A car body plant needs a robotic spot welding gun for panels whose flanges lie deep inside the body. A robot carries the gun, and plant air closes it and presses the electrodes together. The transformer stands apart and feeds the gun by cable.

Between neighbouring spots the electrodes should part only a little. To pass over flanges and fixtures they must part widely. Panels are never quite where the robot expects them, so the gun must settle on the sheet without bending it, with its electrodes pointing level or down, and at a few stations up. Between welds it must not swing.

The plant runs and repairs its own guns amid spatter and dripping water. Whatever wears or burns must come off without disturbing the gun's alignment.

The gun fits a robot face to ISO 9409-1-125-6-M10 (80 mm recess, 10 mm pin), which weld current must not enter. It grips 31.75 mm electrode holders over 62 mm. The cable ends in two lugs up to 16 mm thick with 20 mm holes.

| Need | Target |
|---|---|
| Guns a year | 300 |
| Electrode force at 5.5 bar | 5.2 kN |
| Throat depth behind the tips | at least 550 mm |
| Clear height in the throat | at least 280 mm |
| Thickness within 500 mm of the tips | at most 90 mm |
| Thickness overall | at most 230 mm |
| Opening between spots / widest | at least 30 / 180 mm |
| Electrode wear taken up | at least 15 mm |
| Panel error followed | at least 20 mm in all |
| Deflection of each tip at full force | at most 5 mm |
| Weld current | 10 kA, 3% duty, up to 10 V |
| Cooling water for each electrode | 5.7 L/min at 3 bar |
| Pressure parts safe at | 6.9 bar |
| Mass | at most 120 kg |

**Design reasoning**

**1. Keep the cylinder away from the tips**

At 5.5 bar, 5.2 kN takes 5,200 / 0.55 = 9,450 mm² of piston, a 110 mm bore. A C-shaped gun with its ram in line with the electrodes would put that bore at the tips, where only 90 mm is allowed. I choose a pinch gun: a fixed arm, a moving arm on a pivot, and the cylinder behind. The tips stand 750 mm from the pivot, which leaves 656 mm of throat in front of the pivot's cover.

**2. Two openings from one cylinder**

The rod acts 347 mm from the pivot, so it must push 5.2 × 750 / 347 = 11.2 kN. One plain piston would need a 161 mm bore and a barrel of about 190 mm. It would also have no middle position, so every spot would cost a full stroke.

Instead, a sleeve slides in the barrel and carries a second piston.
- The front piston (125 mm, less the 25 mm rod) and the rear one (105 mm) give 20,440 mm² × 0.55 = 11.2 kN in a 152 mm barrel.
- Retract air holds the sleeve forward with 6.5 kN (123 mm bore). Weld air pushes it back with 4.8 kN (105 mm), so the middle position holds.
- The weld stroke of 18 mm opens the tips by 18 × 750 / 347 = 39 mm. With the 68 mm retract stroke they open by about 210 mm.
- A further 15 mm forward gives 32 mm at the tips, for worn caps and the spring of the arms.

**3. A link, so that the cylinder can stay still**

The heel of the moving arm swings on an arc. A cylinder on trunnions could follow it, but its hoses would swing too. I bolt it fast and put a 45 mm link between rod and heel. The 12 mm pins turn in 18 mm bushes lined with woven PTFE fabric: 11,200 / (12 × 18) = 52 MPa, against 140 MPa for the liner.

**4. Arms that carry force, current and water**

The root of each arm sees 5.2 × 0.75 = 3.9 kN m. Bolted copper bars would need joints in the bends and separate water lines. I cast each arm in phosphor bronze round two stainless tubes, 8 mm outside and 0.8 mm thick. The bronze conducts much less well than copper, so the arms depend on their water.

The fixed arm is 76 mm thick at its root and the moving one 42 mm. Both end in round noses of 54 and 52 mm, slit and clamped on the holders. The core runs out flat, with a 100 mm radius, into the inner edge of the fixed arm's bend, which is in tension at every weld.

**5. Current goes round the pivot**

Current through the bearing would pit it. One cable lug sits on the fixed body. The other sits on a 12.7 mm copper bar under the leg, from which a laminated shunt arches round the pivot to the moving arm. At 3% duty, 10 kA is 1.73 kA rms. Over the bar's narrowest section, (49 − 16) × 12.7 = 419 mm², that is 4.1 A/mm².

The pivot's insulation is a phenolic laminate sleeve and discs, all fast in the arm. Oiled sintered bronze bushings inside the sleeve run on a hard 31.75 mm pin. They carry √(11.2² + 5.2²) = 12.3 kN over 2 × 34 mm, or 5.7 MPa. An 8 mm laminate flange, with sleeves round the screws and a bush round the pin, insulates the robot face.

**6. Floating on the panel, rigid in between**

An air balance would need a pressure for each attitude. I let the whole gun turn 2° in its bracket on a 20 mm pin through the hollow pivot pin. A main spring moves it against a light counter spring. Between welds, a 76 mm lock piston clamps the gun's tail on a polyurethane buffer.

| Axis | Needs | Has |
|---|---|---|
| Jaw | 5.2 × 0.75 = 3.9 kN m | 11.2 × 0.342 = 3.8 kN m, with the link 4° out of line |
| Retract sleeve | 4.8 kN | 6.5 kN |
| Lock | 224 N m, against the springs | 2,490 N × 0.36 m = 900 N m |
| Float, arms down | about 136 N m (estimate) | (526 − 9) N × 0.434 m = 224 N m, falling to 145 |

**7. A bracket within the thickness limit**

Two 9.53 mm side plates stand 185 mm apart. Ears of 19.05 mm carry the pin and run on to the robot plate, so the gun's weight does not hang on the thin plates alone when it lies on its side.

**Making 300 a year**
- Arms: sand cast, then milled and drilled. This volume does not repay permanent moulds.
- Bracket and tail: S235 plate, laser-cut, welded and painted. The robot face and ears are machined after welding.
- Barrel: 6063-T6 extrusion with air passages in its wall, honed and hard anodised.
- Caps, pistons and sleeve: turned 6061-T6.
- Rods and pins: turned 42CrMo4, hardened and ground.
- Insulation: phenolic laminate, turned, sawn or routed.
- Bought: shunt, buffer, fabric-lined bushes, seals, snap rings, disc springs, screws and fittings.

**Hoses and cable**
- Four air elbows sit at the rear cap and two long fittings at the lock.
- Each arm has its own water circuit, closed by the electrode holder.
- The cable's M12 stud is insulated, and conical washers follow the creep of the laminate.

**Assembly**
1. Weld, machine and paint the bracket. Fit its bushes and the insulated flange.
2. Build the lock cylinder and tighten its rear fitting, whose hexagon cannot turn once it is beside the lock plate. Mount the cylinder.
3. Build the weld cylinder: separator and rod from the front, sleeve and rear piston from the rear, then the caps.
4. Bolt cylinder, tail and terminal bar, with its shunt, to the fixed body.
5. Fit the lower yoke, moving arm, upper yoke and pivot pin. Bolt up the shunt and fit the link.
6. Slide the gun into the bracket and push in the equalizer pin. Set the springs, then fit the cover.

**Service**

The shunt comes off with the pivot closed. A key through the arm's bolt holes slackens its inner screws, and its slotted end slides off them. The rubber cover comes off with four screws. For new pivot bushings the gun leaves its bracket and the upper yoke comes off; two dowels bring the yoke back to its place. One spare holder and two shims travel with the gun.

**Check against the brief**

| Target | Verdict |
|---|---|
| 300 a year | not shown: the hours per gun and the foundry's capacity for 600 arms must be worked out |
| Force 5.2 kN | missed by about 2% with new caps: 11.2 × 342 / 750 = 5.1 kN, before friction. Both arms must be shortened by 80 mm, which the throat can spare: 11.2 × 342 / 670 = 5.7 kN leaves 9% for friction, to be measured. Throat (576 mm), openings (35 / 188 mm), wear and float (23 mm) stay within their targets |
| Throat depth 550 mm | met: 656 mm |
| Clear height 280 mm | met: 350 mm over the depth asked, and about 320 mm with the arm at the end of its wear travel |
| 90 mm near the tips | met: about 71 mm |
| 230 mm overall | met: 205 mm |
| Openings 30 / 180 mm | met: 39 / about 210 mm |
| Wear 15 mm | met by estimate: 32 mm, less about 11 mm for the arms' spring |
| Panel error 20 mm | travel met: 750 × tan 2° = 26 mm, all to one side of the locked position; action to be tested. With the gun on its side no weight opposes the springs, which press the sheet with up to 224 / 0.75 = 299 N: whether it bends must be worked out for your panels. If so, the springs must be set softer, but then they no longer lift the gun with its arms down: a gun that welds both ways would need an air balance |
| No swing between welds | not shown: the lock has 900 − 224 = 676 N m over the springs, to be checked against the gun's weight and the robot's acceleration |
| Deflection 5 mm | missed on the fixed arm, about 6 mm; moving arm about 4 mm (estimates). The fixed arm must be made 6 / 5 = 1.2 times as stiff, its bend round the pivot included, which adds mass. At the shorter length that gives 6 × 670 / 750 / 1.2 = 4.5 mm, to be measured |
| 10 kA at 3% | to be tested for heating |
| Water 5.7 L/min | to be tested; 3.0 m/s in the 6.4 mm tube bore |
| 6.9 bar | to be proof tested; the six M6 front cap screws see 14.1 kN / 6 / 20.1 mm² = 117 MPa |
| Mass 120 kg | missed: about 138 kg (estimate), 67 kg of it in the arms, before the changes to arms and leg. Can your robot carry that? If not, the arms must be worked out anew in cast aluminium: at twice the volume they weigh 2 × 67 × 2.7 / 8.8 = 41 kg, which saves 26 kg. It is about a third less stiff than the bronze and weaker in fatigue, so deflection and leg must then be checked again |
| Robot face, holders, lugs | met: 80 mm pilot, 10 mm pin, six M10 on 125 mm; sockets 31.75 mm, 62 mm deep; 19.9 mm collars, and two 16 mm lugs take 151 of the stud's 160 mm |
| Alignment kept in repairs | shunt and cover: yes, the pivot stays closed; bushings: the tips' shift after refitting the yoke must be measured |
| Spatter, dripping water | shunt covered; insulation to be tested wet |

**Weak spots: the first must go, the second must be worked out again, the last needs your answer**
- The milled radius at the foot of the leg's step sees an estimated 160 MPa, which is about the yield strength of sand-cast phosphor bronze, and so high for repeated load. The step must get a larger radius, with the terminal bar and its insulating strip cut back to clear it, and the leg a thicker section on its upper side, as the lower yoke leaves the bar no room to move down; both are to be worked out for 6.9 bar in case the regulator fails. The new leg needs a fatigue test, and the weld air must stay regulated at 5.5 bar.
- At the end of the float, arms down, the springs have only about 7% in hand, over a need that is itself an estimate. The new arms and leg shift the gun's weight, so the springs must be worked out again for it.
- For arms up, both springs must be reset by hand. Must any one gun weld both up and down? If so, an air balance must replace the springs.

The model that follows does not yet have the shorter arms, the stiffer fixed arm or the stronger leg. All three hold up its release, and so do the springs and your answers on the mass and the arms-up stations.

design.py (build123d, millimetres) builds the pieces and their assembly, and ends with product, the parts list, where each made piece names the folder of its shop programs. Part 1 of 3:

FILE: design.py
"""Pneumatic robot spot welding gun, pinch type, with cast arms, retract cylinder and spring equalizer.

The origin is on the main pivot; x runs along the arms, y toward the fixed arm. The gun is drawn closed and
locked, as it is shipped: without fitted electrodes, hoses or weld cable.
"""
from collections import namedtuple
from functools import cache
from math import cos, radians, sin, tan

from build123d import *


# A drilled hole: mouth, direction, drill, full-diameter depth, thread (d, pitch, depth), countersink, reamed size.
Drilled = namedtuple("Drilled", "at along d depth thread sink ream", defaults=(None, 0, 0))
# A turned piece: where it starts on its axis, its steps (diameter, up to z) outside and inside, its chamfers. A cone is (diameter, up to z, last diameter).
Round = namedtuple("Round", "start outside inside edge", defaults=((), 0.5))

UP, DOWN, FORE, AFT = (0, 0, 1), (0, 0, -1), (1, 0, 0), (-1, 0, 0)
LOW, HIGH = (Align.CENTER, Align.CENTER, Align.MIN), (Align.CENTER, Align.CENTER, Align.MAX)
PITCH = {6: 1, 8: 1.25, 10: 1.5, 12: 1.75}
PORT_D, PORT_PITCH, PORT_THREAD = 10, 1, 6
SMALL_PLUG, LARGE_PLUG, PLUG_LENGTH = (8, 1), (12, 1.5), 8  # taper plugs, DIN 906
DRILL_POINT, REAM_SHORT = 0.5 / tan(radians(59)), 0.5
LEAD_IN, MOUTH = 3, 1.8  # length and widening of the 17 degree cones that lead seals in
STILL_GLAND, SLIDING_GLAND = 5.7, 6.2  # on the diameter: a 3.5 cord is squeezed 19% where it stands, 11% where it slides
SEAL_WIDTH, THIN_SEAL_WIDTH, BAND_WIDTH = 4.8, 3.4, 9.7


def polar(r, angle, z=0.0):
    return (r * cos(radians(angle)), r * sin(radians(angle)), z)


def tapped(at, along, d, depth, pitch=None, drill=None, sink=0):
    pitch = pitch or PITCH[d]
    return Drilled(at, along, int((d - pitch) * 10 + 0.55) / 10, drill or depth + 3 * pitch, (d, pitch, depth), sink)


def reamed(at, along, d, depth):
    return Drilled(at, along, d - (0.3 if d < 13 else 0.5), depth, ream=d)


def port(at, along, drill):
    return tapped(at, along, PORT_D, PORT_THREAD + 1.5, PORT_PITCH, drill)


def plug_hole(at, along, plug, drill=None, sink=0, depth=PLUG_LENGTH + 3.5):
    return tapped(at, along, plug[0], depth, plug[1], drill, sink)


# ---- Plate stock
T_SIDE, T_GUSSET, T_MID, T_THICK, T_LINK, T_LAMINATE = 9.53, 12.7, 15.88, 19.05, 6.35, 3

# ---- Axes and strokes
ROD_Y, ROD_PIN_X = -347, -77
LINK_LENGTH, LINK_TILT, LINK_WIDTH, LINK_PIN_D = 45, 4, 22, 12
HEEL = (ROD_PIN_X + LINK_LENGTH * cos(radians(LINK_TILT)), ROD_Y + LINK_LENGTH * sin(radians(LINK_TILT)))
RETRACT_STROKE, WELD_STROKE, LOCK_STROKE = 68, 18, 13
WEAR_STROKE = 15  # 32 at the tips: 11 for the spring of the arms at full force, 21 for worn caps
LOCK_SPARE = 3  # the lock piston stops short of its cap by this, so that its whole force clamps the tail
TIP = (750, -94)  # where the caps of the usual holders meet
AIR_BAR, MOST_AIR_BAR = 5.5, 6.9  # rated, and the most that the plant's line gives

# ---- Both arms: outlines are corners (x, y, radius) on the parting plane
DRAFT, POCKET_DRAFT, CAST_EDGE, CAST_ROOT, CAST_STOCK = 2, 8, 4, 2.2, 2
NOSE_X, NOSE_START, NOSE_BLEND = 695, 590, 636
SOCKET_D, SOCKET_DEPTH, SOCKET_MOUTH = 31.75, 62, 34  # reamed H8 for 1 1/4 inch RWMA holders
SEAL_BORE, SEAL_BORE_X = 31, 620  # narrower than the socket, so that the holder's seal passes slit and key hole unsqueezed
DEFLECTOR_SEAT, DEFLECTOR_SEAT_X = 9, 600  # the supply's end, which takes the nose of the holder's inner tube
LUG_HALF, CLAMP_OFFSET, CLAMP_X = 14, 32, (656, 682)
SLIT, SLIT_SAW_D, SLIT_X, SLIT_SHORT = 2.5, 100, 672, 7
KEY_X, SPOT_D = 640, 15
TUBE_D, TUBE_WALL, TUBE_BEND, PORT_BEND, RETURN_OFFSET = 8, 0.8, 80, 12, 11

# ---- Fixed body
FIXED_Y, FIXED_HALF, FIXED_NOSE_HALF, FIXED_NOSE_D, FIXED_WEB, TAPER_X = 112, 38, 28, 54, 8, 130
MOUNT_X = -182
BOSS, BOSS_R, BOSS_TOP, BOSS_FACE_Y = (-160, -460), 27, 36.5, -428  # its whole top is milled, for the cable's lug
BOSS_HOLE = 20  # as in the lugs
FIXED_OUTLINE = [
    (BOSS[0] - BOSS_R, BOSS[1] - BOSS_R, BOSS_R), (BOSS[0] + BOSS_R, BOSS[1] - BOSS_R, BOSS_R), (BOSS[0] + BOSS_R, -447, 25), (-140, -425, 40),
    (-136, -393, 60), (-62, -92, 60), (-70, -30, 60), (-70, 106, 78), (32, 118, 45), (70, 79, 25), (640, 81, 6), (640, 136, 6),
    (-104, 194, 125), (-139, 32, 60), (-185, -8, 15), (-185, -420, 60), (BOSS[0] - BOSS_R, -445, 60)]
FIXED_POCKET = [(146, 165, 12), (146, 136, 10), (180, 128, 14), (186, 89, 12), (572, 90, 14), (572, 133, 14)]
ROOT_POCKET = [(132, 163, 12), (44, 170, 12), (44, 128, 12), (80, 92, 24), (132, 92, 12)]  # underside; the bend behind it stays solid
FIXED_LUG = [(622, 125, 5), (NOSE_X - 3, 125, 5), (NOSE_X - 3, 153, 8), (646, 153, 10)]
FITTING_RECESS, RECESS_Z = [(-205, -250, 8), (-146, -240, 30), (-120, -212, 30), (-118, -92, 12), (-205, -92, 8)], 33
YOKE_Z = 40
YOKE_PAD = [(-174, -76, 8), (-103, -76, 8), (-103, -2, 6), (-78, -2, 8), (-78, 40, 8), (-120, 40, 8), (-174, -10, 8)]
LEG_UNDERSIDE, LEG_ROOT = -21, 3  # the step of the leg is rounded at its foot
LEG_RELIEF = [(-215, -520, 12), (-30, -520, 12), (-30, -8, 12), (-97, -8, 12), (-97, -138, 12), (-215, -138, 12)]
HOLLOW_TOP, HOLLOW_BACK = 25, -154  # the roof stands 4 over the moving arm, which is the other pole
HEEL_HOLLOW = [  # room for terminal block, heel and links; it runs out flat into the inner edge of the bend, which is in tension
    (-67, 50, 4), (-82, -20, 100), (-82, -88, 10), (-108, -122, 10), (-108, -205, 20), (-128, -262, 20), (HOLLOW_BACK, -284, 6),
    (HOLLOW_BACK, -322, 4), (-215, -322, 4), (-215, -366, 4), (HOLLOW_BACK, -366, 4), (HOLLOW_BACK, -412, 6), (-100, -412, 4), (-30, 50, 4)]
SUPPLY_PORT, RETURN_PORT, REAR_PORT_Z = (-150, -168), (-153, -220), 23
FIXED_SUPPLY = [SUPPLY_PORT, (-108, -5), (-108, 170), (430, FIXED_Y), (NOSE_X, FIXED_Y)]
FIXED_RETURN = [RETURN_PORT, (-93, -15), (-93, 153), (430, FIXED_Y - RETURN_OFFSET), (NOSE_X, FIXED_Y - RETURN_OFFSET)]
YOKE_SCREWS, YOKE_DOWELS = [(-116, -44), (-160, -62), (-92, 8), (-128, 8)], [(-116, -64), (-92, 27)]
DOWEL_D, DOWEL_LENGTH = 10, 30
FOOT_SCREWS = [(y, z) for y in (-118, -28) for z in (-22, 22)]
PLATE_SCREWS = [(-262.5, 24), (-262.5, -8)]
CYLINDER_SCREW_R, SEAT_X, SEAT_TOP, SEAT_HALF = 43, -156, 11, 17.5  # the cylinder's screws, and the seats of the two long ones
SCREW_SEATS = [[(SEAT_X + x, ROD_Y + s * CYLINDER_SCREW_R + y * SEAT_HALF, 7) for x, y in ((0, -1), (20, -1), (20, 1), (0, 1))] for s in (1, -1)]
MOUNT_FACE = [(-205, -412, 0), (MOUNT_X, -412, 10), (MOUNT_X, 30, 0), (-205, 30, 0)]
BAR_SCREWS = [(-160, -193), (-160, -243)]
FIXED_PLUG = (583, 81, 0)
TOOLING_HOLES = [Drilled((x, y, z), DOWN, 9, 20) for x, y, z in ((-74, -90, FIXED_HALF), (215, 104, FIXED_WEB), (480, 124, FIXED_WEB))]


def socket_holes(y):
    """Seal bore, socket and deflector seat of a nose."""
    return [reamed((NOSE_X, y, 0), AFT, SEAL_BORE, NOSE_X - SEAL_BORE_X), reamed((NOSE_X, y, 0), AFT, SOCKET_D, SOCKET_DEPTH)._replace(d=31.5, sink=SOCKET_MOUTH),
            reamed((SEAL_BORE_X, y, 0), AFT, DEFLECTOR_SEAT, SEAL_BORE_X - DEFLECTOR_SEAT_X)]


def water_port(at, z):
    """A port that is drilled down a tube's upright leg as far as its bend."""
    return port((*at, z), DOWN, z - PORT_BEND)


def nose_holes(y, side, underside):
    """Socket, two clamp screws and key screw of a nose; side is where its lug lies."""
    clamp = [(x, y + side * CLAMP_OFFSET) for x in CLAMP_X]
    return [*socket_holes(y),
            *[tapped((*p, LUG_HALF), DOWN, 8, LUG_HALF, drill=2 * LUG_HALF + 2) for p in clamp],
            *[Drilled((*p, -LUG_HALF), UP, 9, LUG_HALF - SLIT / 2) for p in clamp],
            tapped((KEY_X, y, underside), UP, 8, 14)]


FIXED_HOLES = [
    *nose_holes(FIXED_Y, 1, -FIXED_NOSE_D / 2), *TOOLING_HOLES,
    *[tapped((*p, s * YOKE_Z), (0, 0, -s), 10, 22) for p in YOKE_SCREWS for s in (1, -1)],
    *[reamed((*p, s * YOKE_Z), (0, 0, -s), DOWEL_D, DOWEL_LENGTH / 2 + 3) for p in YOKE_DOWELS for s in (1, -1)],
    *[tapped((MOUNT_X, *p), FORE, 10, 22) for p in FOOT_SCREWS + PLATE_SCREWS],
    *[Drilled((MOUNT_X, ROD_Y + s * CYLINDER_SCREW_R, 0), FORE, 11, 28) for s in (1, -1)],
    *[tapped((*p, LEG_UNDERSIDE), UP, 12, 21) for p in BAR_SCREWS],
    Drilled((*BOSS, BOSS_TOP), DOWN, BOSS_HOLE, 62),
    *[water_port(p, RECESS_Z) for p in (SUPPLY_PORT, RETURN_PORT)],
    port((MOUNT_X, RETURN_PORT[1], REAR_PORT_Z), FORE, RETURN_PORT[0] - MOUNT_X),
    plug_hole(FIXED_PLUG, (0, 1, 0), SMALL_PLUG, drill=12, sink=11, depth=10.5)]  # blind: it stops short of the return tube

# ---- Moving arm
MOVING_Y, MOVING_HALF, MOVING_NOSE_D, MOVING_WEB = -297, 21, 52, 11
HUB_R, HUB_HALF, HUB_BORE, BUSHING_FLANGE = 36, 34.9, 44, 2
HEEL_R, HEEL_HALF, HEEL_WEB, HEEL_BORE = 17, 8, 6, 24
SHUNT_X, SHUNT_T, SHUNT_WIDTH, SHUNT_CENTRE_Y, SHUNT_END_Y, SHUNT_BOLTS_Y = 48, 12, 38, 30, -76, (-30, -60)  # the crown of its arch keeps 20 from the other pole
SHUNT_BUNDLES, SHUNT_GAP, SHUNT_SOLID_Y = 20, 0.1, -17
PAD_SEAT, PAD_ANGLE, PAD_SIZE = (-37, -160), 204, (44, 38, 15)  # back-up stop: 4 clear of the leg when wide open, it takes the arm when the links are out
PAD_OUTLINE = [(x * PAD_SIZE[0] / 2, y * PAD_SIZE[1] / 2, 2) for x, y in ((1, 1), (-1, 1), (-1, -1), (1, -1))]
PAD_HOLES = [Drilled((0, 0, PAD_SIZE[2]), DOWN, 11, PAD_SIZE[2] + 1)]
SHUNT_FACE = [(SHUNT_X, 10, 0), (SHUNT_X, -88, 8), (80, -88, 0), (80, 10, 0)]
PAD_FACE = [(*tuple(Vector(PAD_SEAT) + Vector(u, v).rotate(Axis.Z, PAD_ANGLE))[:2], r) for u, v, r in ((30, -41, 0), (0, -41, 8), (0, 31, 8), (30, 31, 0))]
MOVING_OUTLINE = [
    (-30, 20, 10), (-33, -15, 20), (-10, -84, 10), (-44, -100, 10), (-52, -134, 6), (-30, -183, 5), (-42, -190, 6), (-48, -356, 16), (110, -355, 400),
    (228, -350, 600), (449, -336, 600), (640, -322, 6), (640, -272, 6), (56, -270, 85), (60, -100, 10), (SHUNT_X + CAST_STOCK, -90, 8),
    (SHUNT_X + CAST_STOCK, -12, 6), (28, -8, 6), (24, 20, 10)]
MOVING_POCKET = [(46, -94, 8), (-6, -94, 10), (-34, -112, 10), (-32, -140, 10), (-16, -176, 14), (-24, -225, 30), (26, -305, 110), (96, -342, 90), (228, -338, 600),
                 (449, -324, 600), (548, -318, 14), (548, -281, 16), (46, -280, 94)]
HEEL_RECESS = [(-75, -222, 8), (-75, -380, 8), (-8, -380, 8), (4, -346, 10), (70, -344, 6), (8, -310, 110), (-34, -252, 40)]
MOVING_LUG = [(400, -322, 5), (400, -335, 5), (470, -342, 200), (NOSE_X - 3, -342, 9), (NOSE_X - 3, -312, 5)]
INLET_PORT, OUTLET_PORT, OUTLET_ANGLE = (-4, -114), (108, -290), 149
PORT_BOSS_D, PORT_Z = 26, MOVING_HALF + 2  # the ports stand over the rib, so that the outlet and its stub can be screwed in
SPOUT_D, STUB_LENGTH = 9.5, 42
OUTLET_STUB = Round(0, [(SPOUT_D, 29), (8.5, 32), (SPOUT_D, 34), (8.5, 37), (SPOUT_D, 39), (SPOUT_D, STUB_LENGTH, 8.5)], [(6, STUB_LENGTH)], 0.3)  # barbed like the other spouts
MOVING_SUPPLY = [INLET_PORT, (26, -170), (26, -318), (440, -315), (520, MOVING_Y), (NOSE_X, MOVING_Y)]
MOVING_RETURN = [OUTLET_PORT, (430, MOVING_Y + RETURN_OFFSET), (NOSE_X, MOVING_Y + RETURN_OFFSET)]
NOSE_PLUG, NOSE_SPOT_D, SIDE_PLUG = (592, MOVING_Y, MOVING_HALF - 0.6), 22, (465, -341.5, 0)
WEB_PLUGS = [plug_hole((*p, MOVING_WEB), DOWN, SMALL_PLUG, drill=2 * MOVING_WEB + 1) for p in ((-2, -148), (194, -300), (407, -302))]  # they close the tooling holes
MOVING_HOLES = [
    *nose_holes(MOVING_Y, -1, -MOVING_NOSE_D / 2),
    reamed((*HEEL, HEEL_HALF), DOWN, HEEL_BORE, 2 * HEEL_HALF + 3),
    *[tapped((SHUNT_X, y, 0), AFT, 10, 19, drill=80) for y in SHUNT_BOLTS_Y],  # drilled through: a key reaches the shunt's inner screws by them
    tapped((*PAD_SEAT, 0), polar(-1, PAD_ANGLE), 10, 16),
    *[water_port(p, PORT_Z) for p in (INLET_PORT, OUTLET_PORT)],
    tapped(NOSE_PLUG, DOWN, 8, 10, drill=12),  # blind: it stops short of the water
    *WEB_PLUGS, plug_hole(SIDE_PLUG, (0, 1, 0), SMALL_PLUG, sink=11)]

# ---- Terminal bar: the second pole, from the cable boss to the shunt; epoxy coated, and 6 or more from the first pole at its edges
BAR_TOP, BAR_T = LEG_UNDERSIDE - T_LAMINATE, 12.7
BAR_BOTTOM = BAR_TOP - BAR_T
BAR_BACK, BAR_FRONT, STRIP_RIM = MOUNT_X + 7, -126, 4
BAR_OUTLINE = [*FIXED_OUTLINE[:3], (BAR_FRONT, -400, 40), (BAR_FRONT, -205, 20), (-42, -160, 30), (-42, -14, 6), (-86, -14, 6), (-86, -138, 14),
               (BAR_BACK, -176, 16), (BAR_BACK, -420, 40), (BOSS[0] - BOSS_R, -447, 25)]
STRIP_OUTLINE = [*BAR_OUTLINE[:3], (BAR_FRONT + STRIP_RIM, -400, 40), (BAR_FRONT + STRIP_RIM, -212, 10), (-110, -204, 4), (-110, -143, 4),
                 (BAR_BACK - STRIP_RIM, -172, 16), (BAR_BACK - STRIP_RIM, -420, 40), BAR_OUTLINE[-1]]
BLOCK_X, BLOCK_T, BLOCK_Y, BLOCK_SUNK = -SHUNT_X - SHUNT_T, 16, (-77, -19), 5
BLOCK_OUTLINE = [(BLOCK_Y[0], BAR_TOP - BLOCK_SUNK, 0), (BLOCK_Y[1], BAR_TOP - BLOCK_SUNK, 0), (BLOCK_Y[1], SHUNT_WIDTH / 2, 3), (BLOCK_Y[0], SHUNT_WIDTH / 2, 3)]
BLOCK_HOLES = [tapped((y, 0, BLOCK_T), DOWN, 10, BLOCK_T + 3) for y in SHUNT_BOLTS_Y]
BLOCK_SEAT = [(x, y, 4) for x, y in ((BLOCK_X + 0.05, BLOCK_Y[0] - 4), (BLOCK_X + 0.05, 0), (BLOCK_X - BLOCK_T - 0.05, 0), (BLOCK_X - BLOCK_T - 0.05, BLOCK_Y[0] - 4))]
BAR_TOOLING = [Drilled((*p, BAR_T), DOWN, 9, BAR_T + 1) for p in ((-150, -400), (-150, -290), (-64, -112))]
INSULATOR_D = 16
BAR_BORES = {BOSS: BOSS_HOLE, **{p: INSULATOR_D for p in BAR_SCREWS}}
STRIP_BORES = {p: d + 1 for p, d in BAR_BORES.items()}
BAR_HOLES = [Drilled((*p, BAR_T), DOWN, d, BAR_T + 2) for p, d in BAR_BORES.items()]
INSULATING_WASHER, INSULATING_TUBE = (13, 35), (15.88, 1.59)  # bore and outside; outside and wall
BAR_SLEEVE_LENGTH, CABLE_SLEEVE_LENGTH = BAR_T + T_LAMINATE - 0.5, BOSS_TOP - BAR_BOTTOM - 0.5
LUG_BUSH = Round(-30, [(BOSS_HOLE - 0.1, 0), (36, T_LAMINATE)], [(INSULATOR_D, 0), (13, T_LAMINATE)], 0.3)  # its collar passes through a lug and slides over the cable sleeve
CABLE_STUD, CABLE_STUD_TOP = 160, 66  # takes two lugs up to 16 thick; the spare length hangs below
HEAVY_WASHER, CONE_WASHER = (13, 30, 6), (13, 29, 3, 3.3)  # bore, outside, thickness, height as fitted; they spread the load on the laminate and follow its creep

# ---- Main pivot: the insulation is fast in the arm, and oiled bronze bushings inside it run on the hard pin
PIVOT_D, PIVOT_HALF, PIVOT_THREAD, DISC_D, DISC_BORE, YOKE_R = 31.75, 71.3, (30, 1.5), 66, HUB_BORE + 0.2, 35
YOKE_OUTLINE = [(-174, -76, 8), (-100, -76, 20), (-20, -YOKE_R, 40), (YOKE_R, -YOKE_R, YOKE_R), (YOKE_R, YOKE_R, YOKE_R), (-120, 40, 20), (-174, -10, 12)]
DOWEL_SLIP, DOWEL_POSITION = 0.03, 0.02  # the dowels are pressed into the body and slip into the yokes; each pair of holes is reamed in one set-up, within this zone
YOKE_HOLES = [*[Drilled((*p, T_MID), DOWN, 11, T_MID + 2) for p in YOKE_SCREWS],
              *[reamed((*p, T_MID), DOWN, DOWEL_D, T_MID + 3)._replace(ream=DOWEL_D + DOWEL_SLIP) for p in YOKE_DOWELS]]
PIN_SCREW = (8, 20, 5.5, 4)  # thread, length, and its dog point, which keeps the pin from turning in the yokes
PIN_SCREW_HOLE = tapped((YOKE_R, 0, T_MID / 2), AFT, PIN_SCREW[0], 22, drill=24)
PIN_KEY_HOLE = Drilled((PIVOT_D / 2, 0, YOKE_Z + T_MID / 2), AFT, 6, 3)
DISC_T = 1.5  # a pair on each side of the hub, so that one cracked disc doesn't short the arms
DISC_SPRING, LOCKNUT_H = (30.5, 60, 2.5, 3.8), 9  # 4.3 when free: 4 kN, most of which goes to draw the yokes up to the bushings
EQUALIZER_D, EQUALIZER_HALF = 20, 85.9
END_SHIM = (20.1, 28, 0.5)  # DIN 988; picked at assembly to leave 0.1 to 0.2 of end play in the welded bracket
PIVOT_PIN = Round(-PIVOT_HALF, [(30, -57.5), (27.6, -55), (PIVOT_D - 0.03, 55), (27.6, 57.5), (30, PIVOT_HALF)], [(EQUALIZER_D + 0.02, PIVOT_HALF)], 1)
SLEEVE_END, BUSHING_D, BUSHING_LENGTH = HUB_HALF + 2 * DISC_T, 38, 32
PIVOT_SLEEVE = Round(0.1 - SLEEVE_END, [(HUB_BORE - 0.08, SLEEVE_END - 0.1)], [(BUSHING_D, SLEEVE_END - 0.1)])  # one bore keeps both bushings in line
PIVOT_BUSHING = Round(-BUSHING_FLANGE, [(58, 0), (BUSHING_D + 0.08, BUSHING_LENGTH)], [(PIVOT_D + 0.07, BUSHING_LENGTH)])  # its bore closes 0.06 when pressed in
EQUALIZER_PIN = Round(-EQUALIZER_HALF, [(EQUALIZER_D - 0.03, EQUALIZER_HALF)], edge=1)
EQUALIZER_PIN_HOLES = [tapped((0, 0, s * EQUALIZER_HALF), (0, 0, -s), 8, 17) for s in (1, -1)]

# ---- Link
TONGUE_HALF, TONGUE_LENGTH, LINK_Z = 9.5, 26, 9.6
EYE_BUSH = (LINK_PIN_D, 14, 18)  # lined with woven PTFE fabric, for the pulsating weld force; the pins are fast in the upper link and turn only in these
HEEL_SLEEVE_D = 20  # the sleeve spreads the pin's load over the insulating bushes
HEEL_SLEEVE = Round(-TONGUE_HALF, [(HEEL_SLEEVE_D - 0.03, TONGUE_HALF)], [(EYE_BUSH[1], TONGUE_HALF)])
HEEL_BUSH = Round(HEEL_HALF - TONGUE_HALF, [(30, 0), (HEEL_BORE - 0.08, 7.8)], [(HEEL_SLEEVE_D + 0.05, 7.8)], 0.3)
PIN_HEAD_Z, PIN_GRIP = LINK_Z + T_LINK, 32.4
LINK_PIN = Round(-PIN_GRIP - 3.8, [(LINK_PIN_D - 0.04, -PIN_GRIP - 1.3), (10, -PIN_GRIP), (LINK_PIN_D - 0.04, -T_LINK), (LINK_PIN_D + 0.04, 0), (19, 3)])
LINK_HOLES = [reamed((x, 0, T_LINK), DOWN, LINK_PIN_D, T_LINK + 3) for x in (0, LINK_LENGTH)]

# ---- Weld cylinder: stations along x; angles run from +z toward -y
BARREL_D, BORE, REAR_BORE, SLEEVE_BORE, ROD_D = 152, 125, 123, 105, 25
REAR_X, BARREL_X, BARREL_END_X, PLATE_X = -659, -630, -229, -198
FRONT_CAP_X, SEPARATOR_X, SLEEVE_X, PISTON_T, REAR_PISTON_T = -243, -413, -548, 26, 34
FRONT_ROD_X = FRONT_CAP_X - WEAR_STROKE
UNDER_BORE = (0.1, 0.4, STILL_GLAND, SLIDING_GLAND, 3)
SPIGOT, LAND, CAP_ROOT, SEAL_ROOT, BAND_ROOT = (BORE - less for less in UNDER_BORE)
REAR_SPIGOT, REAR_LAND, REAR_CAP_ROOT, REAR_SEAL_ROOT, REAR_BAND_ROOT = (REAR_BORE - less for less in UNDER_BORE)
ROD_SEAL_ROOT, ROD_FIT, ROD_CLEAR = ROD_D + SLIDING_GLAND, ROD_D - 0.04, ROD_D + 0.4
PILOT_D, STUD = 45, (16, 1.5)
STUD_FIT, STUD_SEAL_ROOT, STUD_SEAL_WIDTH = STUD[0] + 0.1, STUD[0] + 3.1, 2.7


def radial(angle, z, d=BARREL_D):
    """Mouth and direction of a hole that points at the axis."""
    return polar(d / 2, angle, z), polar(-1, angle)


def relief(bore, wide, z0, z1):
    """Steps of a bore that is wider from z0 to z1, between two ramps: seals pass the holes there untouched."""
    return [(bore, z0 - LEAD_IN), (bore, z0, wide), (wide, z1), (wide, z1 + LEAD_IN, bore)]


REAR_CAP = Round(0, [(BARREL_D, 29), (REAR_SPIGOT, 32), (REAR_CAP_ROOT, 32 + SEAL_WIDTH), (REAR_SPIGOT, 43)], edge=0.8)
FRONT_CAP = Round(0, [(110, 4), (SPIGOT, 6.5), (CAP_ROOT, 6.5 + SEAL_WIDTH), (SPIGOT, 14), (BARREL_D, 35), (110, 45), (PILOT_D - 0.06, 57)],
                  [(ROD_CLEAR, 8), (ROD_SEAL_ROOT, 8 + SEAL_WIDTH), (ROD_CLEAR, 21), (32, 53.7), (33.7, 55), (32, 57)], 0.8)
# The separator sits between the 45 degree step of the bore and a bevelled ring, which wedges in its groove and leaves no end play
SEPARATOR_SEAT, SEPARATOR_T, SEPARATOR_NECK, SEPARATOR_ROOT = 27, 37, 115, BORE - 4.2
SEPARATOR = Round(0, [(SEPARATOR_NECK, 5), (REAR_SPIGOT, 16), (SEPARATOR_NECK, 24), (REAR_SPIGOT, SEPARATOR_SEAT - 0.05), (REAR_SPIGOT, SEPARATOR_SEAT + 0.95, SPIGOT),
                      (SPIGOT, 30), (SEPARATOR_ROOT, 30 + THIN_SEAL_WIDTH), (SPIGOT, SEPARATOR_T)],
                  [(ROD_CLEAR, 12), (ROD_SEAL_ROOT, 12 + SEAL_WIDTH), (ROD_CLEAR, 29), (36, SEPARATOR_T)], 0.5)
HEAD_Z, HEAD_T, FLANGE_Z, FLANGE_T, FLANGE_HUB, WAIST_D = 9, 20, 110, 14, 13, 116
FLANGE_END = FLANGE_Z + FLANGE_T
INSERT_BORE, INSERT_D, INSERT_SEAL_ROOT = 110, 109.9, 104.3  # the seats of the sleeve's head and flange
RING_BORE, RING_ROOT, RING_GROOVE, RING_T = 112, 114.7, 2.7, 2.5  # snap ring SB 112: its bore is wider than the seals, which pass its groove unsqueezed
RIM_D, RIM_T, RIM_ROOM = RING_BORE - 0.3, 2, 2.5  # the rims of head and flange, which bear on the rings; the lead-ins begin behind them
SLEEVE = Round(0, [(REAR_LAND, 3), (REAR_BAND_ROOT, 3 + BAND_WIDTH), (REAR_LAND, 16), (REAR_SEAL_ROOT, 16 + SEAL_WIDTH), (REAR_LAND, 27), (WAIST_D, 109),
                   (REAR_LAND, 112), (REAR_SEAL_ROOT, 112 + SEAL_WIDTH), (REAR_LAND, 120), (REAR_BAND_ROOT, 120 + BAND_WIDTH), (REAR_LAND, 133)],
               [(RING_BORE, HEAD_Z - RING_GROOVE), (RING_ROOT, HEAD_Z), (RING_BORE, HEAD_Z + RIM_ROOM), (RING_BORE, HEAD_Z + RIM_ROOM + LEAD_IN, INSERT_BORE),
                (INSERT_BORE, HEAD_Z + HEAD_T), (SLEEVE_BORE + MOUTH, HEAD_Z + HEAD_T + LEAD_IN, SLEEVE_BORE), (SLEEVE_BORE, FLANGE_Z),
                (INSERT_BORE, FLANGE_END - RIM_ROOM - LEAD_IN), (INSERT_BORE, FLANGE_END - RIM_ROOM, RING_BORE), (RING_BORE, FLANGE_END),
                (RING_ROOT, FLANGE_END + RING_GROOVE), (RING_BORE, 133)], 0.8)
SLEEVE_HOLES = [Drilled(*radial(a, FLANGE_Z - 7, WAIST_D), 6, 8) for a in (90, 270)]
SLEEVE_HEAD = Round(0, [(RIM_D, RIM_T), (INSERT_D, 8), (INSERT_SEAL_ROOT, 8 + SEAL_WIDTH), (INSERT_D, HEAD_T)])
FLANGE_SEAL_Z, FLANGE_BOSS = (FLANGE_T - SEAL_WIDTH) / 2, SEPARATOR_X - SLEEVE_X - FLANGE_Z  # the boss meets the separator and so sets the working gap
FLANGE_LAND = 3  # the outer seal lies so far from the shoulder, wholly behind the lead-in
SLEEVE_FLANGE = Round(-FLANGE_HUB, [(50, 0), (INSERT_D, FLANGE_LAND), (INSERT_SEAL_ROOT, FLANGE_LAND + SEAL_WIDTH), (INSERT_D, FLANGE_T - RIM_T), (RIM_D, FLANGE_T), (60, FLANGE_BOSS)],
                      [(ROD_CLEAR, FLANGE_SEAL_Z), (ROD_SEAL_ROOT, FLANGE_SEAL_Z + SEAL_WIDTH), (ROD_CLEAR, FLANGE_BOSS)])
REAR_PISTON_X, NUT_SEAT = SLEEVE_X + HEAD_Z + HEAD_T + WELD_STROKE, 22
REAR_PISTON = Round(0, [(70, 2), (104.6, 6), (SLEEVE_BORE - 3, 6 + BAND_WIDTH), (104.6, 21), (SLEEVE_BORE - SLIDING_GLAND, 21 + SEAL_WIDTH), (104.6, REAR_PISTON_T)],
                    [(44, NUT_SEAT), (STUD_FIT, 28), (STUD_SEAL_ROOT, 28 + STUD_SEAL_WIDTH), (STUD_FIT, REAR_PISTON_T)])
FRONT_PISTON = Round(0, [(LAND, 3), (BAND_ROOT, 3 + BAND_WIDTH), (LAND, 16), (SEAL_ROOT, 16 + SEAL_WIDTH), (LAND, PISTON_T)],
                     [(STUD_FIT, 8), (STUD_SEAL_ROOT, 8 + STUD_SEAL_WIDTH), (STUD_FIT, PISTON_T)])
REAR_ROD_X = REAR_PISTON_X + REAR_PISTON_T
REAR_ROD_LENGTH = FRONT_ROD_X - PISTON_T - REAR_ROD_X
REAR_ROD_END = REAR_ROD_LENGTH + PISTON_T + 18
REAR_ROD = Round(1 - REAR_PISTON_T, [(STUD[0], 0), (ROD_FIT - MOUTH, LEAD_IN, ROD_FIT), (ROD_FIT, REAR_ROD_LENGTH), (STUD[0], REAR_ROD_END)],
                 [(6.35, REAR_ROD_END)], 1)
REAR_ROD_THREADS = [(REAR_ROD.start, -9), (REAR_ROD_END, REAR_ROD_LENGTH + 21)]
REAR_ROD_HOLES = [Drilled((ROD_D / 2, 0, REAR_ROD_LENGTH - 8), AFT, 6, ROD_D + 2)]  # air inlet; it also takes the tommy bar
REAR_ROD_PLUG = plug_hole((0, 0, REAR_ROD_END), DOWN, SMALL_PLUG)
EYE_Z = ROD_PIN_X - FRONT_ROD_X
FRONT_ROD_LENGTH = EYE_Z + 12
FRONT_ROD = Round(0, [(ROD_FIT, FRONT_ROD_LENGTH - LEAD_IN), (ROD_FIT, FRONT_ROD_LENGTH, ROD_FIT - MOUTH)], edge=1)
FRONT_ROD_THREAD = tapped((0, 0, 0), UP, STUD[0], 22, STUD[1])
FRONT_ROD_EYE = reamed((TONGUE_HALF, 0, EYE_Z), AFT, EYE_BUSH[1], 2 * TONGUE_HALF + 3)
BUSH_Z, SCRAPER_Z = 21, 50.7
ROD_BUSH = Round(0, [(32.07, SCRAPER_Z - BUSH_Z)], [(ROD_D + 0.06, SCRAPER_Z - BUSH_Z)])  # its bore closes 0.04 when pressed in
BARREL_LENGTH = BARREL_END_X - BARREL_X
TIE_R, TIE_ANGLES, TIE_HOLE, TIE_BORE = 69.25, range(6, 360, 60), 6.6, (11, 6.5)  # cap screws
RADIAL_ANGLES, SPARE_ANGLE, DOT_ANGLE = (84, 204, 324), 24, 48
BREATHER_ANGLE, FRONT_PLUG_ANGLES = RADIAL_ANGLES[1], RADIAL_ANGLES[::2]
WAIST_X, SEPARATOR_SCREW_X, DOT_X = -515, -393, (-545, -494, -341, -291)
SEPARATOR_SCREW = (10, 16, 7, 5)  # thread, length, and its dog point, which bears in the separator's neck and takes none of its thrust
SEAT_Z, STOP_Z, WAIST_Z = SEPARATOR_X + SEPARATOR_SEAT - BARREL_X, SEPARATOR_X + SEPARATOR_T - BARREL_X, WAIST_X - BARREL_X
STOP_RING_BORE, STOP_RING_D, STOP_RING_RIM, STOP_RING_T = 119, 128.2, 2.4, 2.7
WAIST_RELIEF, PORT_RELIEF = (REAR_BORE, REAR_BORE + 1.4, WAIST_Z - 6.5, WAIST_Z + 6.5), (BORE, BORE + 1, STOP_Z, STOP_Z + 9.5)
STOP_GROOVE = [(STOP_RING_D, STOP_Z + STOP_RING_RIM), (STOP_RING_D, STOP_Z + STOP_RING_T, PORT_RELIEF[1])]
BARREL = Round(0, [(BARREL_D, BARREL_LENGTH)],
               [(REAR_BORE + MOUTH, LEAD_IN, REAR_BORE), *relief(*WAIST_RELIEF), (REAR_BORE, SEAT_Z), (REAR_BORE, SEAT_Z + 1, BORE), *relief(*PORT_RELIEF)[:2], *STOP_GROOVE,
                *relief(*PORT_RELIEF)[2:], (BORE, BARREL_LENGTH - LEAD_IN), (BORE, BARREL_LENGTH, BORE + MOUTH)], 0.8)
STOP_RING = Round(STOP_Z, STOP_GROOVE, [(STOP_RING_BORE, STOP_Z + STOP_RING_T)], 0)
PASSAGE_R, PASSAGE_D, PASSAGE_SEAL = 69, 7, (11, 1.2)
RETRACT_FORWARD_ANGLE = 108
AIR_WAYS = {144: SEPARATOR_X + 2, 168: SEPARATOR_X + SEPARATOR_T + 6, 228: WAIST_X}  # retract return, weld forward, weld return
PASSAGES = [polar(PASSAGE_R, a) for a in (DOT_ANGLE, *AIR_WAYS)]  # the first is a spare, and carries no air
PLUG_D, PLUG_T, REAR_PORT_AT, FRONT_PORT_AT = 10, 3, 14.5, 24.5
PORT_PLUG = Round(0, [(PLUG_D + 0.06, PLUG_T)], edge=0.3)
PLUGGED = [(DOT_ANGLE, x) for x in DOT_X] + list(AIR_WAYS.items())


def spare_port(angle, z, sink):
    inward = (43, DOWN) if z == REAR_PORT_AT else (0, UP)
    return [plug_hole(*radial(angle, z), LARGE_PLUG, drill=24, sink=sink), Drilled(polar(51, angle, inward[0]), inward[1], 6, 27)]


def passage_feed(angle):
    """From the end of a passage, slanting inward past the thread of its fitting."""
    return Drilled(polar(PASSAGE_R, angle, BARREL_X - REAR_X), polar(-sin(radians(15)), angle, -cos(radians(15))), 6, 14)


BARREL_HOLES = [
    *[tapped(polar(TIE_R, a, z), way, 6, 18) for a in TIE_ANGLES for z, way in ((0, UP), (BARREL_LENGTH, DOWN))],
    *[plug_hole(*radial(a, WAIST_Z), LARGE_PLUG, sink=16, depth=17) for a in RADIAL_ANGLES],  # spare ports of the weld return
    *[tapped(*radial(a, SEPARATOR_SCREW_X - BARREL_X), SEPARATOR_SCREW[0], 18, sink=12) for a in RADIAL_ANGLES],
    *[reamed(*radial(a, x - BARREL_X), PLUG_D, PLUG_T + REAM_SHORT) for a, x in PLUGGED],
    *[Drilled(*radial(a, x - BARREL_X), 6.5, 17) for a, x in AIR_WAYS.items()]]
REAR_CAP_HOLES = [
    *[h for a in RADIAL_ANGLES for h in spare_port(a, REAR_PORT_AT, 15)], *spare_port(SPARE_ANGLE, REAR_PORT_AT, 18),
    port(*radial(RETRACT_FORWARD_ANGLE, REAR_PORT_AT), 36), Drilled(polar(43, RETRACT_FORWARD_ANGLE, 43), DOWN, 7, 27),
    *[passage_feed(a) for a in AIR_WAYS], *[port(*radial(a, REAR_PORT_AT), 15) for a in AIR_WAYS]]
FRONT_CAP_HOLES = [*[h for a in RADIAL_ANGLES for h in spare_port(a, FRONT_PORT_AT, 15)], *[tapped(polar(CYLINDER_SCREW_R, a, 45), DOWN, 10, 21) for a in range(0, 360, 90)]]

# ---- Mounting plate: x is the gun's y, y its z; the face on the leg is z = 0
PLATE_HALF, PLATE_THICK, PLATE_THIN, PLATE_STEP_Y, PLATE_END_Y = 57, 30, MOUNT_X - PLATE_X, -253, -12
PLATE_OUTLINE = [(ROD_Y - PLATE_HALF, -PLATE_HALF, PLATE_HALF), (PLATE_END_Y, -PLATE_HALF, 6), (PLATE_END_Y, PLATE_HALF, 6), (ROD_Y - PLATE_HALF, PLATE_HALF, PLATE_HALF)]
PLATE_POCKETS, PLATE_POCKET_DEPTH = [[(a, -46, 12), (b, -46, 12), (b, 46, 12), (a, 46, 12)] for a, b in ((-205, -136), (-107, -39))], 20
PLATE_HOLES = [*[Drilled((*p, 0), DOWN, 11, PLATE_THICK + 2) for p in FOOT_SCREWS],
               *[Drilled((*p, 0), DOWN, 11, PLATE_THIN + 2) for p in PLATE_SCREWS + [(ROD_Y + s * CYLINDER_SCREW_R, 0) for s in (1, -1)]],
               *[Drilled((ROD_Y, s * CYLINDER_SCREW_R, 0), DOWN, 11, PLATE_THIN + 2, sink=22.6) for s in (1, -1)],
               Drilled((RETURN_PORT[1], REAR_PORT_Z, 0), DOWN, 14, PLATE_THICK + 2)]

# ---- Bracket and equalizer: u runs along the bracket, v across it
BRACKET_ANGLE, INSIDE_HALF = 20, 92.5
OUTSIDE_HALF = INSIDE_HALF + T_SIDE
EAR_Z = INSIDE_HALF - T_THICK


def uv(u, v, *more):
    a = radians(BRACKET_ANGLE)
    return (u * cos(a) - v * sin(a), u * sin(a) + v * cos(a), *more)


ROBOT_Y, ROBOT_X = 110, (-327, -185)
ROBOT_FACE, ROBOT_T = ROBOT_Y + 1, 18  # the robot plate is faced after welding
LOCK_U, LOCK_V, CHEEK_T, CHEEK_U = -360, 120, T_THICK, (-455, -338, -300)
SIDE_OUTLINE = [(ROBOT_X[1], ROBOT_Y, 2), (ROBOT_X[0], ROBOT_Y, 2), (-329, 30, 12), uv(CHEEK_U[1], LOCK_V + CHEEK_T + 3, 1), uv(CHEEK_U[1], LOCK_V, 1), uv(-314, LOCK_V, 20),
                uv(-314, 24, 20), uv(-403, 24, 22), uv(-403, -72, 28), uv(-95, -72, 10), uv(-95, 76, 10), (-193, 11, 32)]
EAR_R, EAR_BORE, EAR_RECESS = 42, 26, (28, 7)
EAR_LEG = [(-197, -3, 36), (-191, ROBOT_FACE - ROBOT_T, 0), (-238, ROBOT_FACE - ROBOT_T, 0), (-238, -26, 50), uv(-141, -4, 20)]  # doubles the side plate up to the robot plate
EAR_OUTLINE = [uv(-141, -69, 4), uv(-70, -72, 20), (EAR_R, -EAR_R - 6, 30), (EAR_R, EAR_R + 14, 30), uv(-28, 64, 20), *EAR_LEG]
EAR_TOOLING = [Drilled((*p, T_THICK), DOWN, 9, T_THICK + 1) for p in ((-205, -5), (-100, -60))]  # under the side plate
EAR_BUSH_LENGTH = T_THICK - EAR_RECESS[1] - 0.1
EAR_BUSH = Round(-1.5, [(36, 0), (EAR_BORE + 0.06, EAR_BUSH_LENGTH)], [(EQUALIZER_D + 0.09, EAR_BUSH_LENGTH)])  # its bore closes 0.05 when pressed in
# Robot flange ISO 9409-1-125-6-M10: an 80 H7 recess, one 10 H7 pin hole. Laminate parts keep the weld current out of the robot's wrist
ROBOT_PCD, ROBOT_PILOT, ROBOT_PILOT_LENGTH, ROBOT_PIN_LENGTH, ROBOT_BORE, FLANGE_GAP = 125, 80, 7, 8, 63, 8
ROBOT_SCREWS, ROBOT_PIN = [polar(ROBOT_PCD / 2, a)[:2] for a in range(30, 360, 60)], polar(ROBOT_PCD / 2, 120)[:2]
SCREW_SLEEVE_D, PIN_BUSH_D = 14, 16
ROBOT_HOLES = [*[Drilled((*p, 0), UP, SCREW_SLEEVE_D, ROBOT_T + 2) for p in ROBOT_SCREWS], reamed((*ROBOT_PIN, 0), UP, PIN_BUSH_D, ROBOT_T + 3)]
FLANGE_INSULATOR = Round(-FLANGE_GAP - ROBOT_PILOT_LENGTH, [(ROBOT_PILOT - 0.02, -FLANGE_GAP), (ROBOT_X[1] - ROBOT_X[0], 0), (ROBOT_BORE + 0.06, 8)], [(50, 8)], 0.8)
FLANGE_INSULATOR_HOLES = [*[Drilled((*p, -FLANGE_GAP), UP, 11, FLANGE_GAP + 2) for p in ROBOT_SCREWS], reamed((*ROBOT_PIN, -FLANGE_GAP), UP, DOWEL_D, FLANGE_GAP + 3)]
FLANGE_SLEEVE = Round(0.3 - ROBOT_T, [(SCREW_SLEEVE_D - 0.1, 0), (28, T_LAMINATE)], [(10.5, T_LAMINATE)], 0.3)
PIN_BUSH = Round(0, [(PIN_BUSH_D + 0.06, ROBOT_T)], [(DOWEL_D, ROBOT_T)])
FLANGE_SCREW, FLANGE_WASHER, FLANGE_CONE = (10, 50), (25, 4), (9.8, 23, 2.5, 2.8)  # it goes 14 into the robot; its washers are captive
# Equalizer springs: wire, outside, active coils, free length, fitted length. Drawn as set for arms level or down, where they lift the gun's weight through the
# whole float; for arms up, the main rod is let out 35 through the tail and the counter spring's nuts are wound in 10
MAIN_SPRING, COUNTER_SPRING = (3.4, 24, 16, 130, 76), (2, 20, 12, 62, 58)
SPRING_U, SPRING_Z, SLOT = -434, 32, (18, 10)
SLOT_U = SPRING_U + 2  # the slot lies about the middle of the main rod's swing, which is all toward the pivot
MAIN_POCKET, COUNTER_POCKET = (28, 14), (22, 8)  # the springs' seats
SPRING_GUIDE = Round(-45, [(13, -40, 16), (16, 0), (MAIN_SPRING[1], 2)], [(8.5, 2)], 0.3)  # keeps the long main spring straight
CHEEK_OUTLINE = [(CHEEK_U[0], -OUTSIDE_HALF, 56), (CHEEK_U[1], -OUTSIDE_HALF, 0), (CHEEK_U[1], -INSIDE_HALF, 0), (CHEEK_U[2], -INSIDE_HALF, 0),
                 (CHEEK_U[2], INSIDE_HALF, 0), (CHEEK_U[1], INSIDE_HALF, 0), (CHEEK_U[1], OUTSIDE_HALF, 0), (CHEEK_U[0], OUTSIDE_HALF, 56)]
LOCK_MOUNT_R, LOCK_MOUNT_ANGLES = 30, range(0, 360, 120)
CHEEK_HOLES = [Drilled((SPRING_U, -SPRING_Z, 0), UP, 9, CHEEK_T + 2),
               *[Drilled((LOCK_U + polar(LOCK_MOUNT_R, a)[0], polar(LOCK_MOUNT_R, a)[1], 0), UP, 9, CHEEK_T + 2) for a in LOCK_MOUNT_ANGLES]]
STOP_V, STOP_WIDTH = -23, 44
STOP_HOLES = [Drilled((0, 0, T_THICK), DOWN, 10.5, T_THICK + 2)]
TAIL_V, TAIL_END_U, BUTTON_T, BUTTON_STEM = 24, -453, 4, 12
FOOT_X, FOOT_Y = MOUNT_X - PLATE_THICK - T_MID, (-135, PLATE_END_Y)
TAIL_ROOT_U = (FOOT_X + (TAIL_V - T_THICK) * sin(radians(BRACKET_ANGLE))) / cos(radians(BRACKET_ANGLE))
TAIL_HALF = 52
TAIL_OUTLINE = [(TAIL_END_U, -TAIL_HALF, 20), (TAIL_ROOT_U, -TAIL_HALF, 0), (TAIL_ROOT_U, TAIL_HALF, 0), (TAIL_END_U, TAIL_HALF, 20)]
TAIL_HOLES = [*[Drilled((SPRING_U, z, 0), UP, d, T_THICK + 2) for z, d in ((SPRING_Z, 9), (-SPRING_Z, 12))], reamed((LOCK_U, 0, 0), UP, BUTTON_STEM, T_THICK + 3)]
FOOT_OUTLINE = [(FOOT_Y[0], -PLATE_HALF, 14), (FOOT_Y[1], -PLATE_HALF, 6), (FOOT_Y[1], PLATE_HALF, 6), (FOOT_Y[0], PLATE_HALF, 14)]
FOOT_HOLES = [Drilled((*p, T_MID), DOWN, 11, T_MID + 2) for p in FOOT_SCREWS]
GUSSET_OUTLINE = [(FOOT_X, -128, 0), (FOOT_X, -86, 0), uv(TAIL_ROOT_U - 9, TAIL_V - T_THICK, 0), uv(-318, TAIL_V - T_THICK, 0), uv(-318, TAIL_V - T_THICK - 8, 0), (FOOT_X - 8, -128, 0)]
WEAR_BUTTON = Round(-8, [(BUTTON_STEM + 0.05, 0), (32, BUTTON_T)])
BUMPER_D, BUMPER_T = 40, TAIL_V - T_THICK - BUTTON_T - STOP_V  # 25 when free; the lock squeezes it by 1

# ---- Lock cylinder: z runs from the lock plate toward the tail
LOCK_D, LOCK_BORE, LOCK_CAP_T, LOCK_TUBE_LENGTH, LOCK_SPIGOT, LOCK_ROD_D = 108, 76, 17, 40, 6, 20
LOCK_TIE_R, LOCK_TIE_ANGLES, LOCK_PORT_AT, LOCK_PORT_ANGLE = 47.5, range(45, 360, 90), 9, 180
LOCK_FRONT_Z = 2 * LOCK_CAP_T + LOCK_TUBE_LENGTH
LOCK_CAP_STEPS = [(LOCK_D, LOCK_CAP_T), (LOCK_BORE - 0.1, LOCK_CAP_T + 1.6), (LOCK_BORE - 3.2, LOCK_CAP_T + 4.3), (LOCK_BORE - 0.1, LOCK_CAP_T + LOCK_SPIGOT)]

LOCK_REAR_CAP = Round(0, LOCK_CAP_STEPS)
LOCK_BUSH_D, LOCK_BUSH_LENGTH = 28, LOCK_CAP_T + LOCK_SPIGOT  # the bush guides the rod and holds its seal
LOCK_COLLAR_D, LOCK_COLLAR_Z = 32, LOCK_BUSH_LENGTH - 2  # its collar lies inside, so that the air seats it
LOCK_FRONT_CAP = Round(0, LOCK_CAP_STEPS, [(LOCK_BUSH_D, LOCK_COLLAR_Z), (LOCK_COLLAR_D + 0.5, LOCK_BUSH_LENGTH)])
LOCK_BUSH = Round(0, [(LOCK_BUSH_D + 0.08, LOCK_COLLAR_Z), (LOCK_COLLAR_D, LOCK_BUSH_LENGTH)],
                  [(LOCK_ROD_D + 0.1, 14), (LOCK_ROD_D + 4.4, 14 + THIN_SEAL_WIDTH), (LOCK_ROD_D + 0.1, LOCK_BUSH_LENGTH)])  # its bore closes 0.05 when pressed in
LOCK_TUBE = Round(0, [(88, LOCK_TUBE_LENGTH)], [(LOCK_BORE, LOCK_TUBE_LENGTH)], 0.8)
LOCK_PISTON_T = LOCK_TUBE_LENGTH - 2 * LOCK_SPIGOT - LOCK_STROKE - LOCK_SPARE
LOCK_PISTON_Z = LOCK_CAP_T + LOCK_SPIGOT + LOCK_STROKE
LOCK_PISTON = Round(0, [(30, 1), (LOCK_BORE - 0.15, 4.1), (LOCK_BORE - SLIDING_GLAND, 4.1 + SEAL_WIDTH), (LOCK_BORE - 0.15, LOCK_PISTON_T)])  # the boss keeps its back open to the air
LOCK_PISTON_THREAD = tapped((0, 0, LOCK_PISTON_T), DOWN, 8, LOCK_PISTON_T + 3)
LOCK_ROD = Round(-11.5, [(8, -2), (6, 0), (LOCK_ROD_D - 0.04, LOCK_V - TAIL_V - BUTTON_T - LOCK_PISTON_Z - LOCK_PISTON_T)], edge=1)
LOCK_PORT = [port(*radial(LOCK_PORT_ANGLE, LOCK_PORT_AT, LOCK_D), 28), Drilled(polar(29, LOCK_PORT_ANGLE, LOCK_CAP_T + LOCK_SPIGOT), DOWN, 5, 14)]
LOCK_REAR_HOLES = [*LOCK_PORT, *[tapped(polar(LOCK_TIE_R, a, LOCK_CAP_T), DOWN, 6, LOCK_CAP_T + 2) for a in LOCK_TIE_ANGLES],
                   *[tapped(polar(LOCK_MOUNT_R, a), UP, 8, 13) for a in LOCK_MOUNT_ANGLES]]
LOCK_FRONT_HOLES = [*LOCK_PORT, *[Drilled(polar(LOCK_TIE_R, a), UP, 6.6, LOCK_CAP_T + 2) for a in LOCK_TIE_ANGLES]]

# ---- Cover, labels, holder and shims
COVER_ANGLE, COVER_T, COVER_BACK, COVER_BEND_X, COVER_BEND = -5, 3, -58, 42, 40
COVER_NEAR, COVER_FAR, COVER_THROAT, COVER_NOTCH_Z = -124, 104, 72, 44
COVER_NEAR_BELOW, COVER_SLANT_Z, COVER_CORNER = -86, (50, 0), (14, 58)
COVER_SCREWS, COVER_HOLE = [(-29, 38), (-29, -34)], 7
EAR_HOLES = [tapped(tuple(Vector(*p, T_THICK).rotate(Axis.Z, COVER_ANGLE)), DOWN, 6, 12) for p in COVER_SCREWS]
LABEL_T, WARNING_LABEL, DATA_LABEL = 0.5, ((-179, 11), (127, 59)), ((-179, -42), (78, 37))
HOLDER_LENGTH, HOLDER_AT, HOLDER_ANGLE = 356, (192, 122), -1.6  # a spare, straight as it is shipped: it is bent to suit the job
HOLDER_SPIGOT, HOLDER_ROOT, DEFLECTOR_NOSE, PLUG_SEAT = 12, SEAL_BORE - 4.3, 16, (20, 6)
SHANK_TAPER = (20.73, HOLDER_LENGTH, 22.23)  # RWMA No. 7, 1 in 20 over 30, for the electrode's shank
HOLDER = Round(0, [(SEAL_BORE - 0.06, 4), (HOLDER_ROOT, 4 + THIN_SEAL_WIDTH), (SEAL_BORE - 0.06, HOLDER_SPIGOT - 0.4),
                   (SEAL_BORE - 0.06, HOLDER_SPIGOT, SOCKET_D - 0.05), (SOCKET_D - 0.05, 76), (SOCKET_D - 0.05, 76.5, SOCKET_D), (SOCKET_D, HOLDER_LENGTH)],
               [PLUG_SEAT, (18, 12), (14, HOLDER_LENGTH - 30), SHANK_TAPER], 0.8)
HOLDER_DIMPLE = Drilled((SOCKET_D / 2, 0, HOLDER_SPIGOT + KEY_X - NOSE_X + SOCKET_DEPTH - REAM_SHORT), AFT, 8, 0.8)  # for the key screw
# Water goes up the deflector tube to the electrode, and comes back round it and through the plug's flange
DEFLECTOR_TUBE = (6.35, 0.5)
DEFLECTOR_PLUG = Round(-DEFLECTOR_NOSE, [(DEFLECTOR_SEAT - 0.1, 0), (PLUG_SEAT[0] + 0.05, PLUG_SEAT[1])], [(6.4, PLUG_SEAT[1])], 0.4)
DEFLECTOR_HOLES = [Drilled(polar(7, a, PLUG_SEAT[1]), DOWN, 3.5, PLUG_SEAT[1] + 1) for a in range(0, 360, 60)]
SHIM_T, SHIM_LENGTH, SHIM_WIDTH, SHIM_STEM, SHIM_PITCH, SHIM_LOBE_D, SHIM_LOBE_PITCH = 3.04, 162, 44, 60, 55, 19, 9
SHIM_PLACES = [((204, -505), 164), ((134, -374), -59)]


# ---------------------------------------------------------------- sketches and features that pieces share
def rounded_path(corners, closed):
    """Lines through corners (x, y, radius), with a tangent arc at each."""
    points, spans = [Vector(c[0], c[1]) for c in corners], []
    for k, p in enumerate(points):
        if (not closed and k in (0, len(points) - 1)) or not corners[k][2]:
            spans.append((p, None, p))
            continue
        a, b, r = (points[k - 1] - p).normalized(), (points[(k + 1) % len(points)] - p).normalized(), corners[k][2]
        half = radians(a.get_angle(b)) / 2
        spans.append((p + a * r / tan(half), p + (a + b).normalized() * (r / sin(half) - r), p + b * r / tan(half)))
    with BuildLine() as path:
        for span, following in zip(spans, spans[1:] + spans[:1] * closed + [None]):
            if span[1] is not None:
                ThreePointArc(*span)
            if following and (following[0] - span[2]).length > 1e-6:
                Line(span[2], following[0])
    return path.wire()


def outline(corners, z=0.0):
    """A sketch with rounded corners, at height z."""
    area = sum(a[0] * b[1] - b[0] * a[1] for a, b in zip(corners, corners[1:] + corners[:1]))
    with BuildSketch(Plane.XY.offset(z)) as sketch:
        make_face(rounded_path(corners if area > 0 else corners[::-1], True).edges())
    return sketch.sketch


def next_to(steps, k, n):
    """The diameter that step n has where it meets step k."""
    return steps[n][2] if n < k and len(steps[n]) > 2 else steps[n][0]


def is_groove(steps, k, way):
    """Whether step k lies between two that stand further out of the metal; way is 1 outside, -1 inside."""
    return 0 < k < len(steps) - 1 and len(steps[k]) == 2 and all(way * (next_to(steps, k, n) - steps[k][0]) > 0 for n in (k - 1, k + 1))


def flank(start, steps, edge, way):
    """Corners (radius, z) along one side of a turned piece, with its chamfers; grooves and cones keep sharp edges."""
    points = []
    for k, (d, end, *cone) in enumerate(steps):
        for across, z, n, inward in ((d, steps[k - 1][1] if k else start, k - 1, 1), (cone[0] if cone else d, end, k + 1, -1)):
            if cone or not d:
                size = 0
            elif not 0 <= n < len(steps):
                size = edge
            else:
                size = 0 if is_groove(steps, n, way) else min(edge, max(way * (d - next_to(steps, k, n)) / 4, 0))
            points += [(d / 2 - way * size, z), (d / 2, z + inward * size)][::inward] if size else [(across / 2, z)]
    return list(dict.fromkeys(points))


def half_section(piece):
    """The sketch that a turned piece is revolved from."""
    inside = piece.inside or [(0, piece.outside[-1][1])]
    with BuildSketch(Plane.XZ) as sketch:
        Polygon(*flank(piece.start, piece.outside, piece.edge, 1), *flank(piece.start, inside, piece.edge, -1)[::-1], align=None)
    return sketch.sketch


@cache
def hole_shape(d, depth, thread, sink, ream):
    wide, deep = (thread[0], thread[2]) if thread else (ream, depth - REAM_SHORT) if ream else (d, depth)
    mouth = [(sink / 2, -1), (sink / 2, 0), (wide / 2, (sink - wide) / 2)] if sink else [(wide / 2, -1)]
    with BuildPart() as hole:
        with BuildSketch(Plane.XZ):
            Polygon((0, -1), *mouth, *([(wide / 2, deep), (d / 2, deep)] if wide > d else []), (d / 2, depth), (0, depth + d * DRILL_POINT), align=None)
        revolve(axis=Axis.Z)
    return hole.part


def drill(holes):
    """Drills, reams and taps the piece that is being built."""
    add([Plane(h.at, z_dir=h.along).location * hole_shape(*h[2:]) for h in holes], mode=Mode.SUBTRACT)


def drafted(corners, z0, z1, angle, edge=0):
    """A block from z0 to z1 that narrows toward z1, where its edge is rounded."""
    with BuildPart() as block:
        extrude(outline(corners), amount=abs(z1 - z0))
        draft(block.faces().filter_by(Plane.XY, reverse=True), Plane.XY, angle)
        if edge:
            fillet(block.faces().sort_by(Axis.Z)[-1].edges(), edge)
    return Pos(0, 0, z0) * (block.part if z1 > z0 else block.part.mirror(Plane.XY))


def tube_path(points, top, beyond=0):
    """The line of a cooling tube: down from the height top at its port, then along the parting to the nose, or so far beyond it."""
    bend = Vector(*points[0], PORT_BEND)
    foot = Vector(points[0]) + (Vector(points[1]) - Vector(points[0])).normalized() * PORT_BEND
    with BuildLine() as path:
        Line((*points[0], top), bend)
        TangentArc(bend, foot, tangent=DOWN)
        add(rounded_path([(foot.X, foot.Y, 0), *[(*p, TUBE_BEND) for p in points[1:-1]], (points[-1][0] + beyond, points[-1][1], 0)], False))
    return path.wire()


def swept(path, d, bore=0):
    with BuildPart() as tube:
        with BuildSketch(Plane(path @ 0, z_dir=path % 0)):
            Circle(d / 2)
            if bore:
                Circle(bore / 2, mode=Mode.SUBTRACT)
        sweep(path=path)
    return tube.part


def nose_barrel(y, d):
    with BuildPart() as barrel:
        with BuildSketch(Plane.XY):
            add(outline([(NOSE_START + 8, y, 0), (NOSE_X + 0.5, y, 0), (NOSE_X - 0.4, y + d / 2, 5), (NOSE_BLEND - 4, y + d / 2, 30), (NOSE_START + 8, y + 17, 0)]))
        revolve(axis=Axis((0, y, 0), FORE))
    return barrel.part
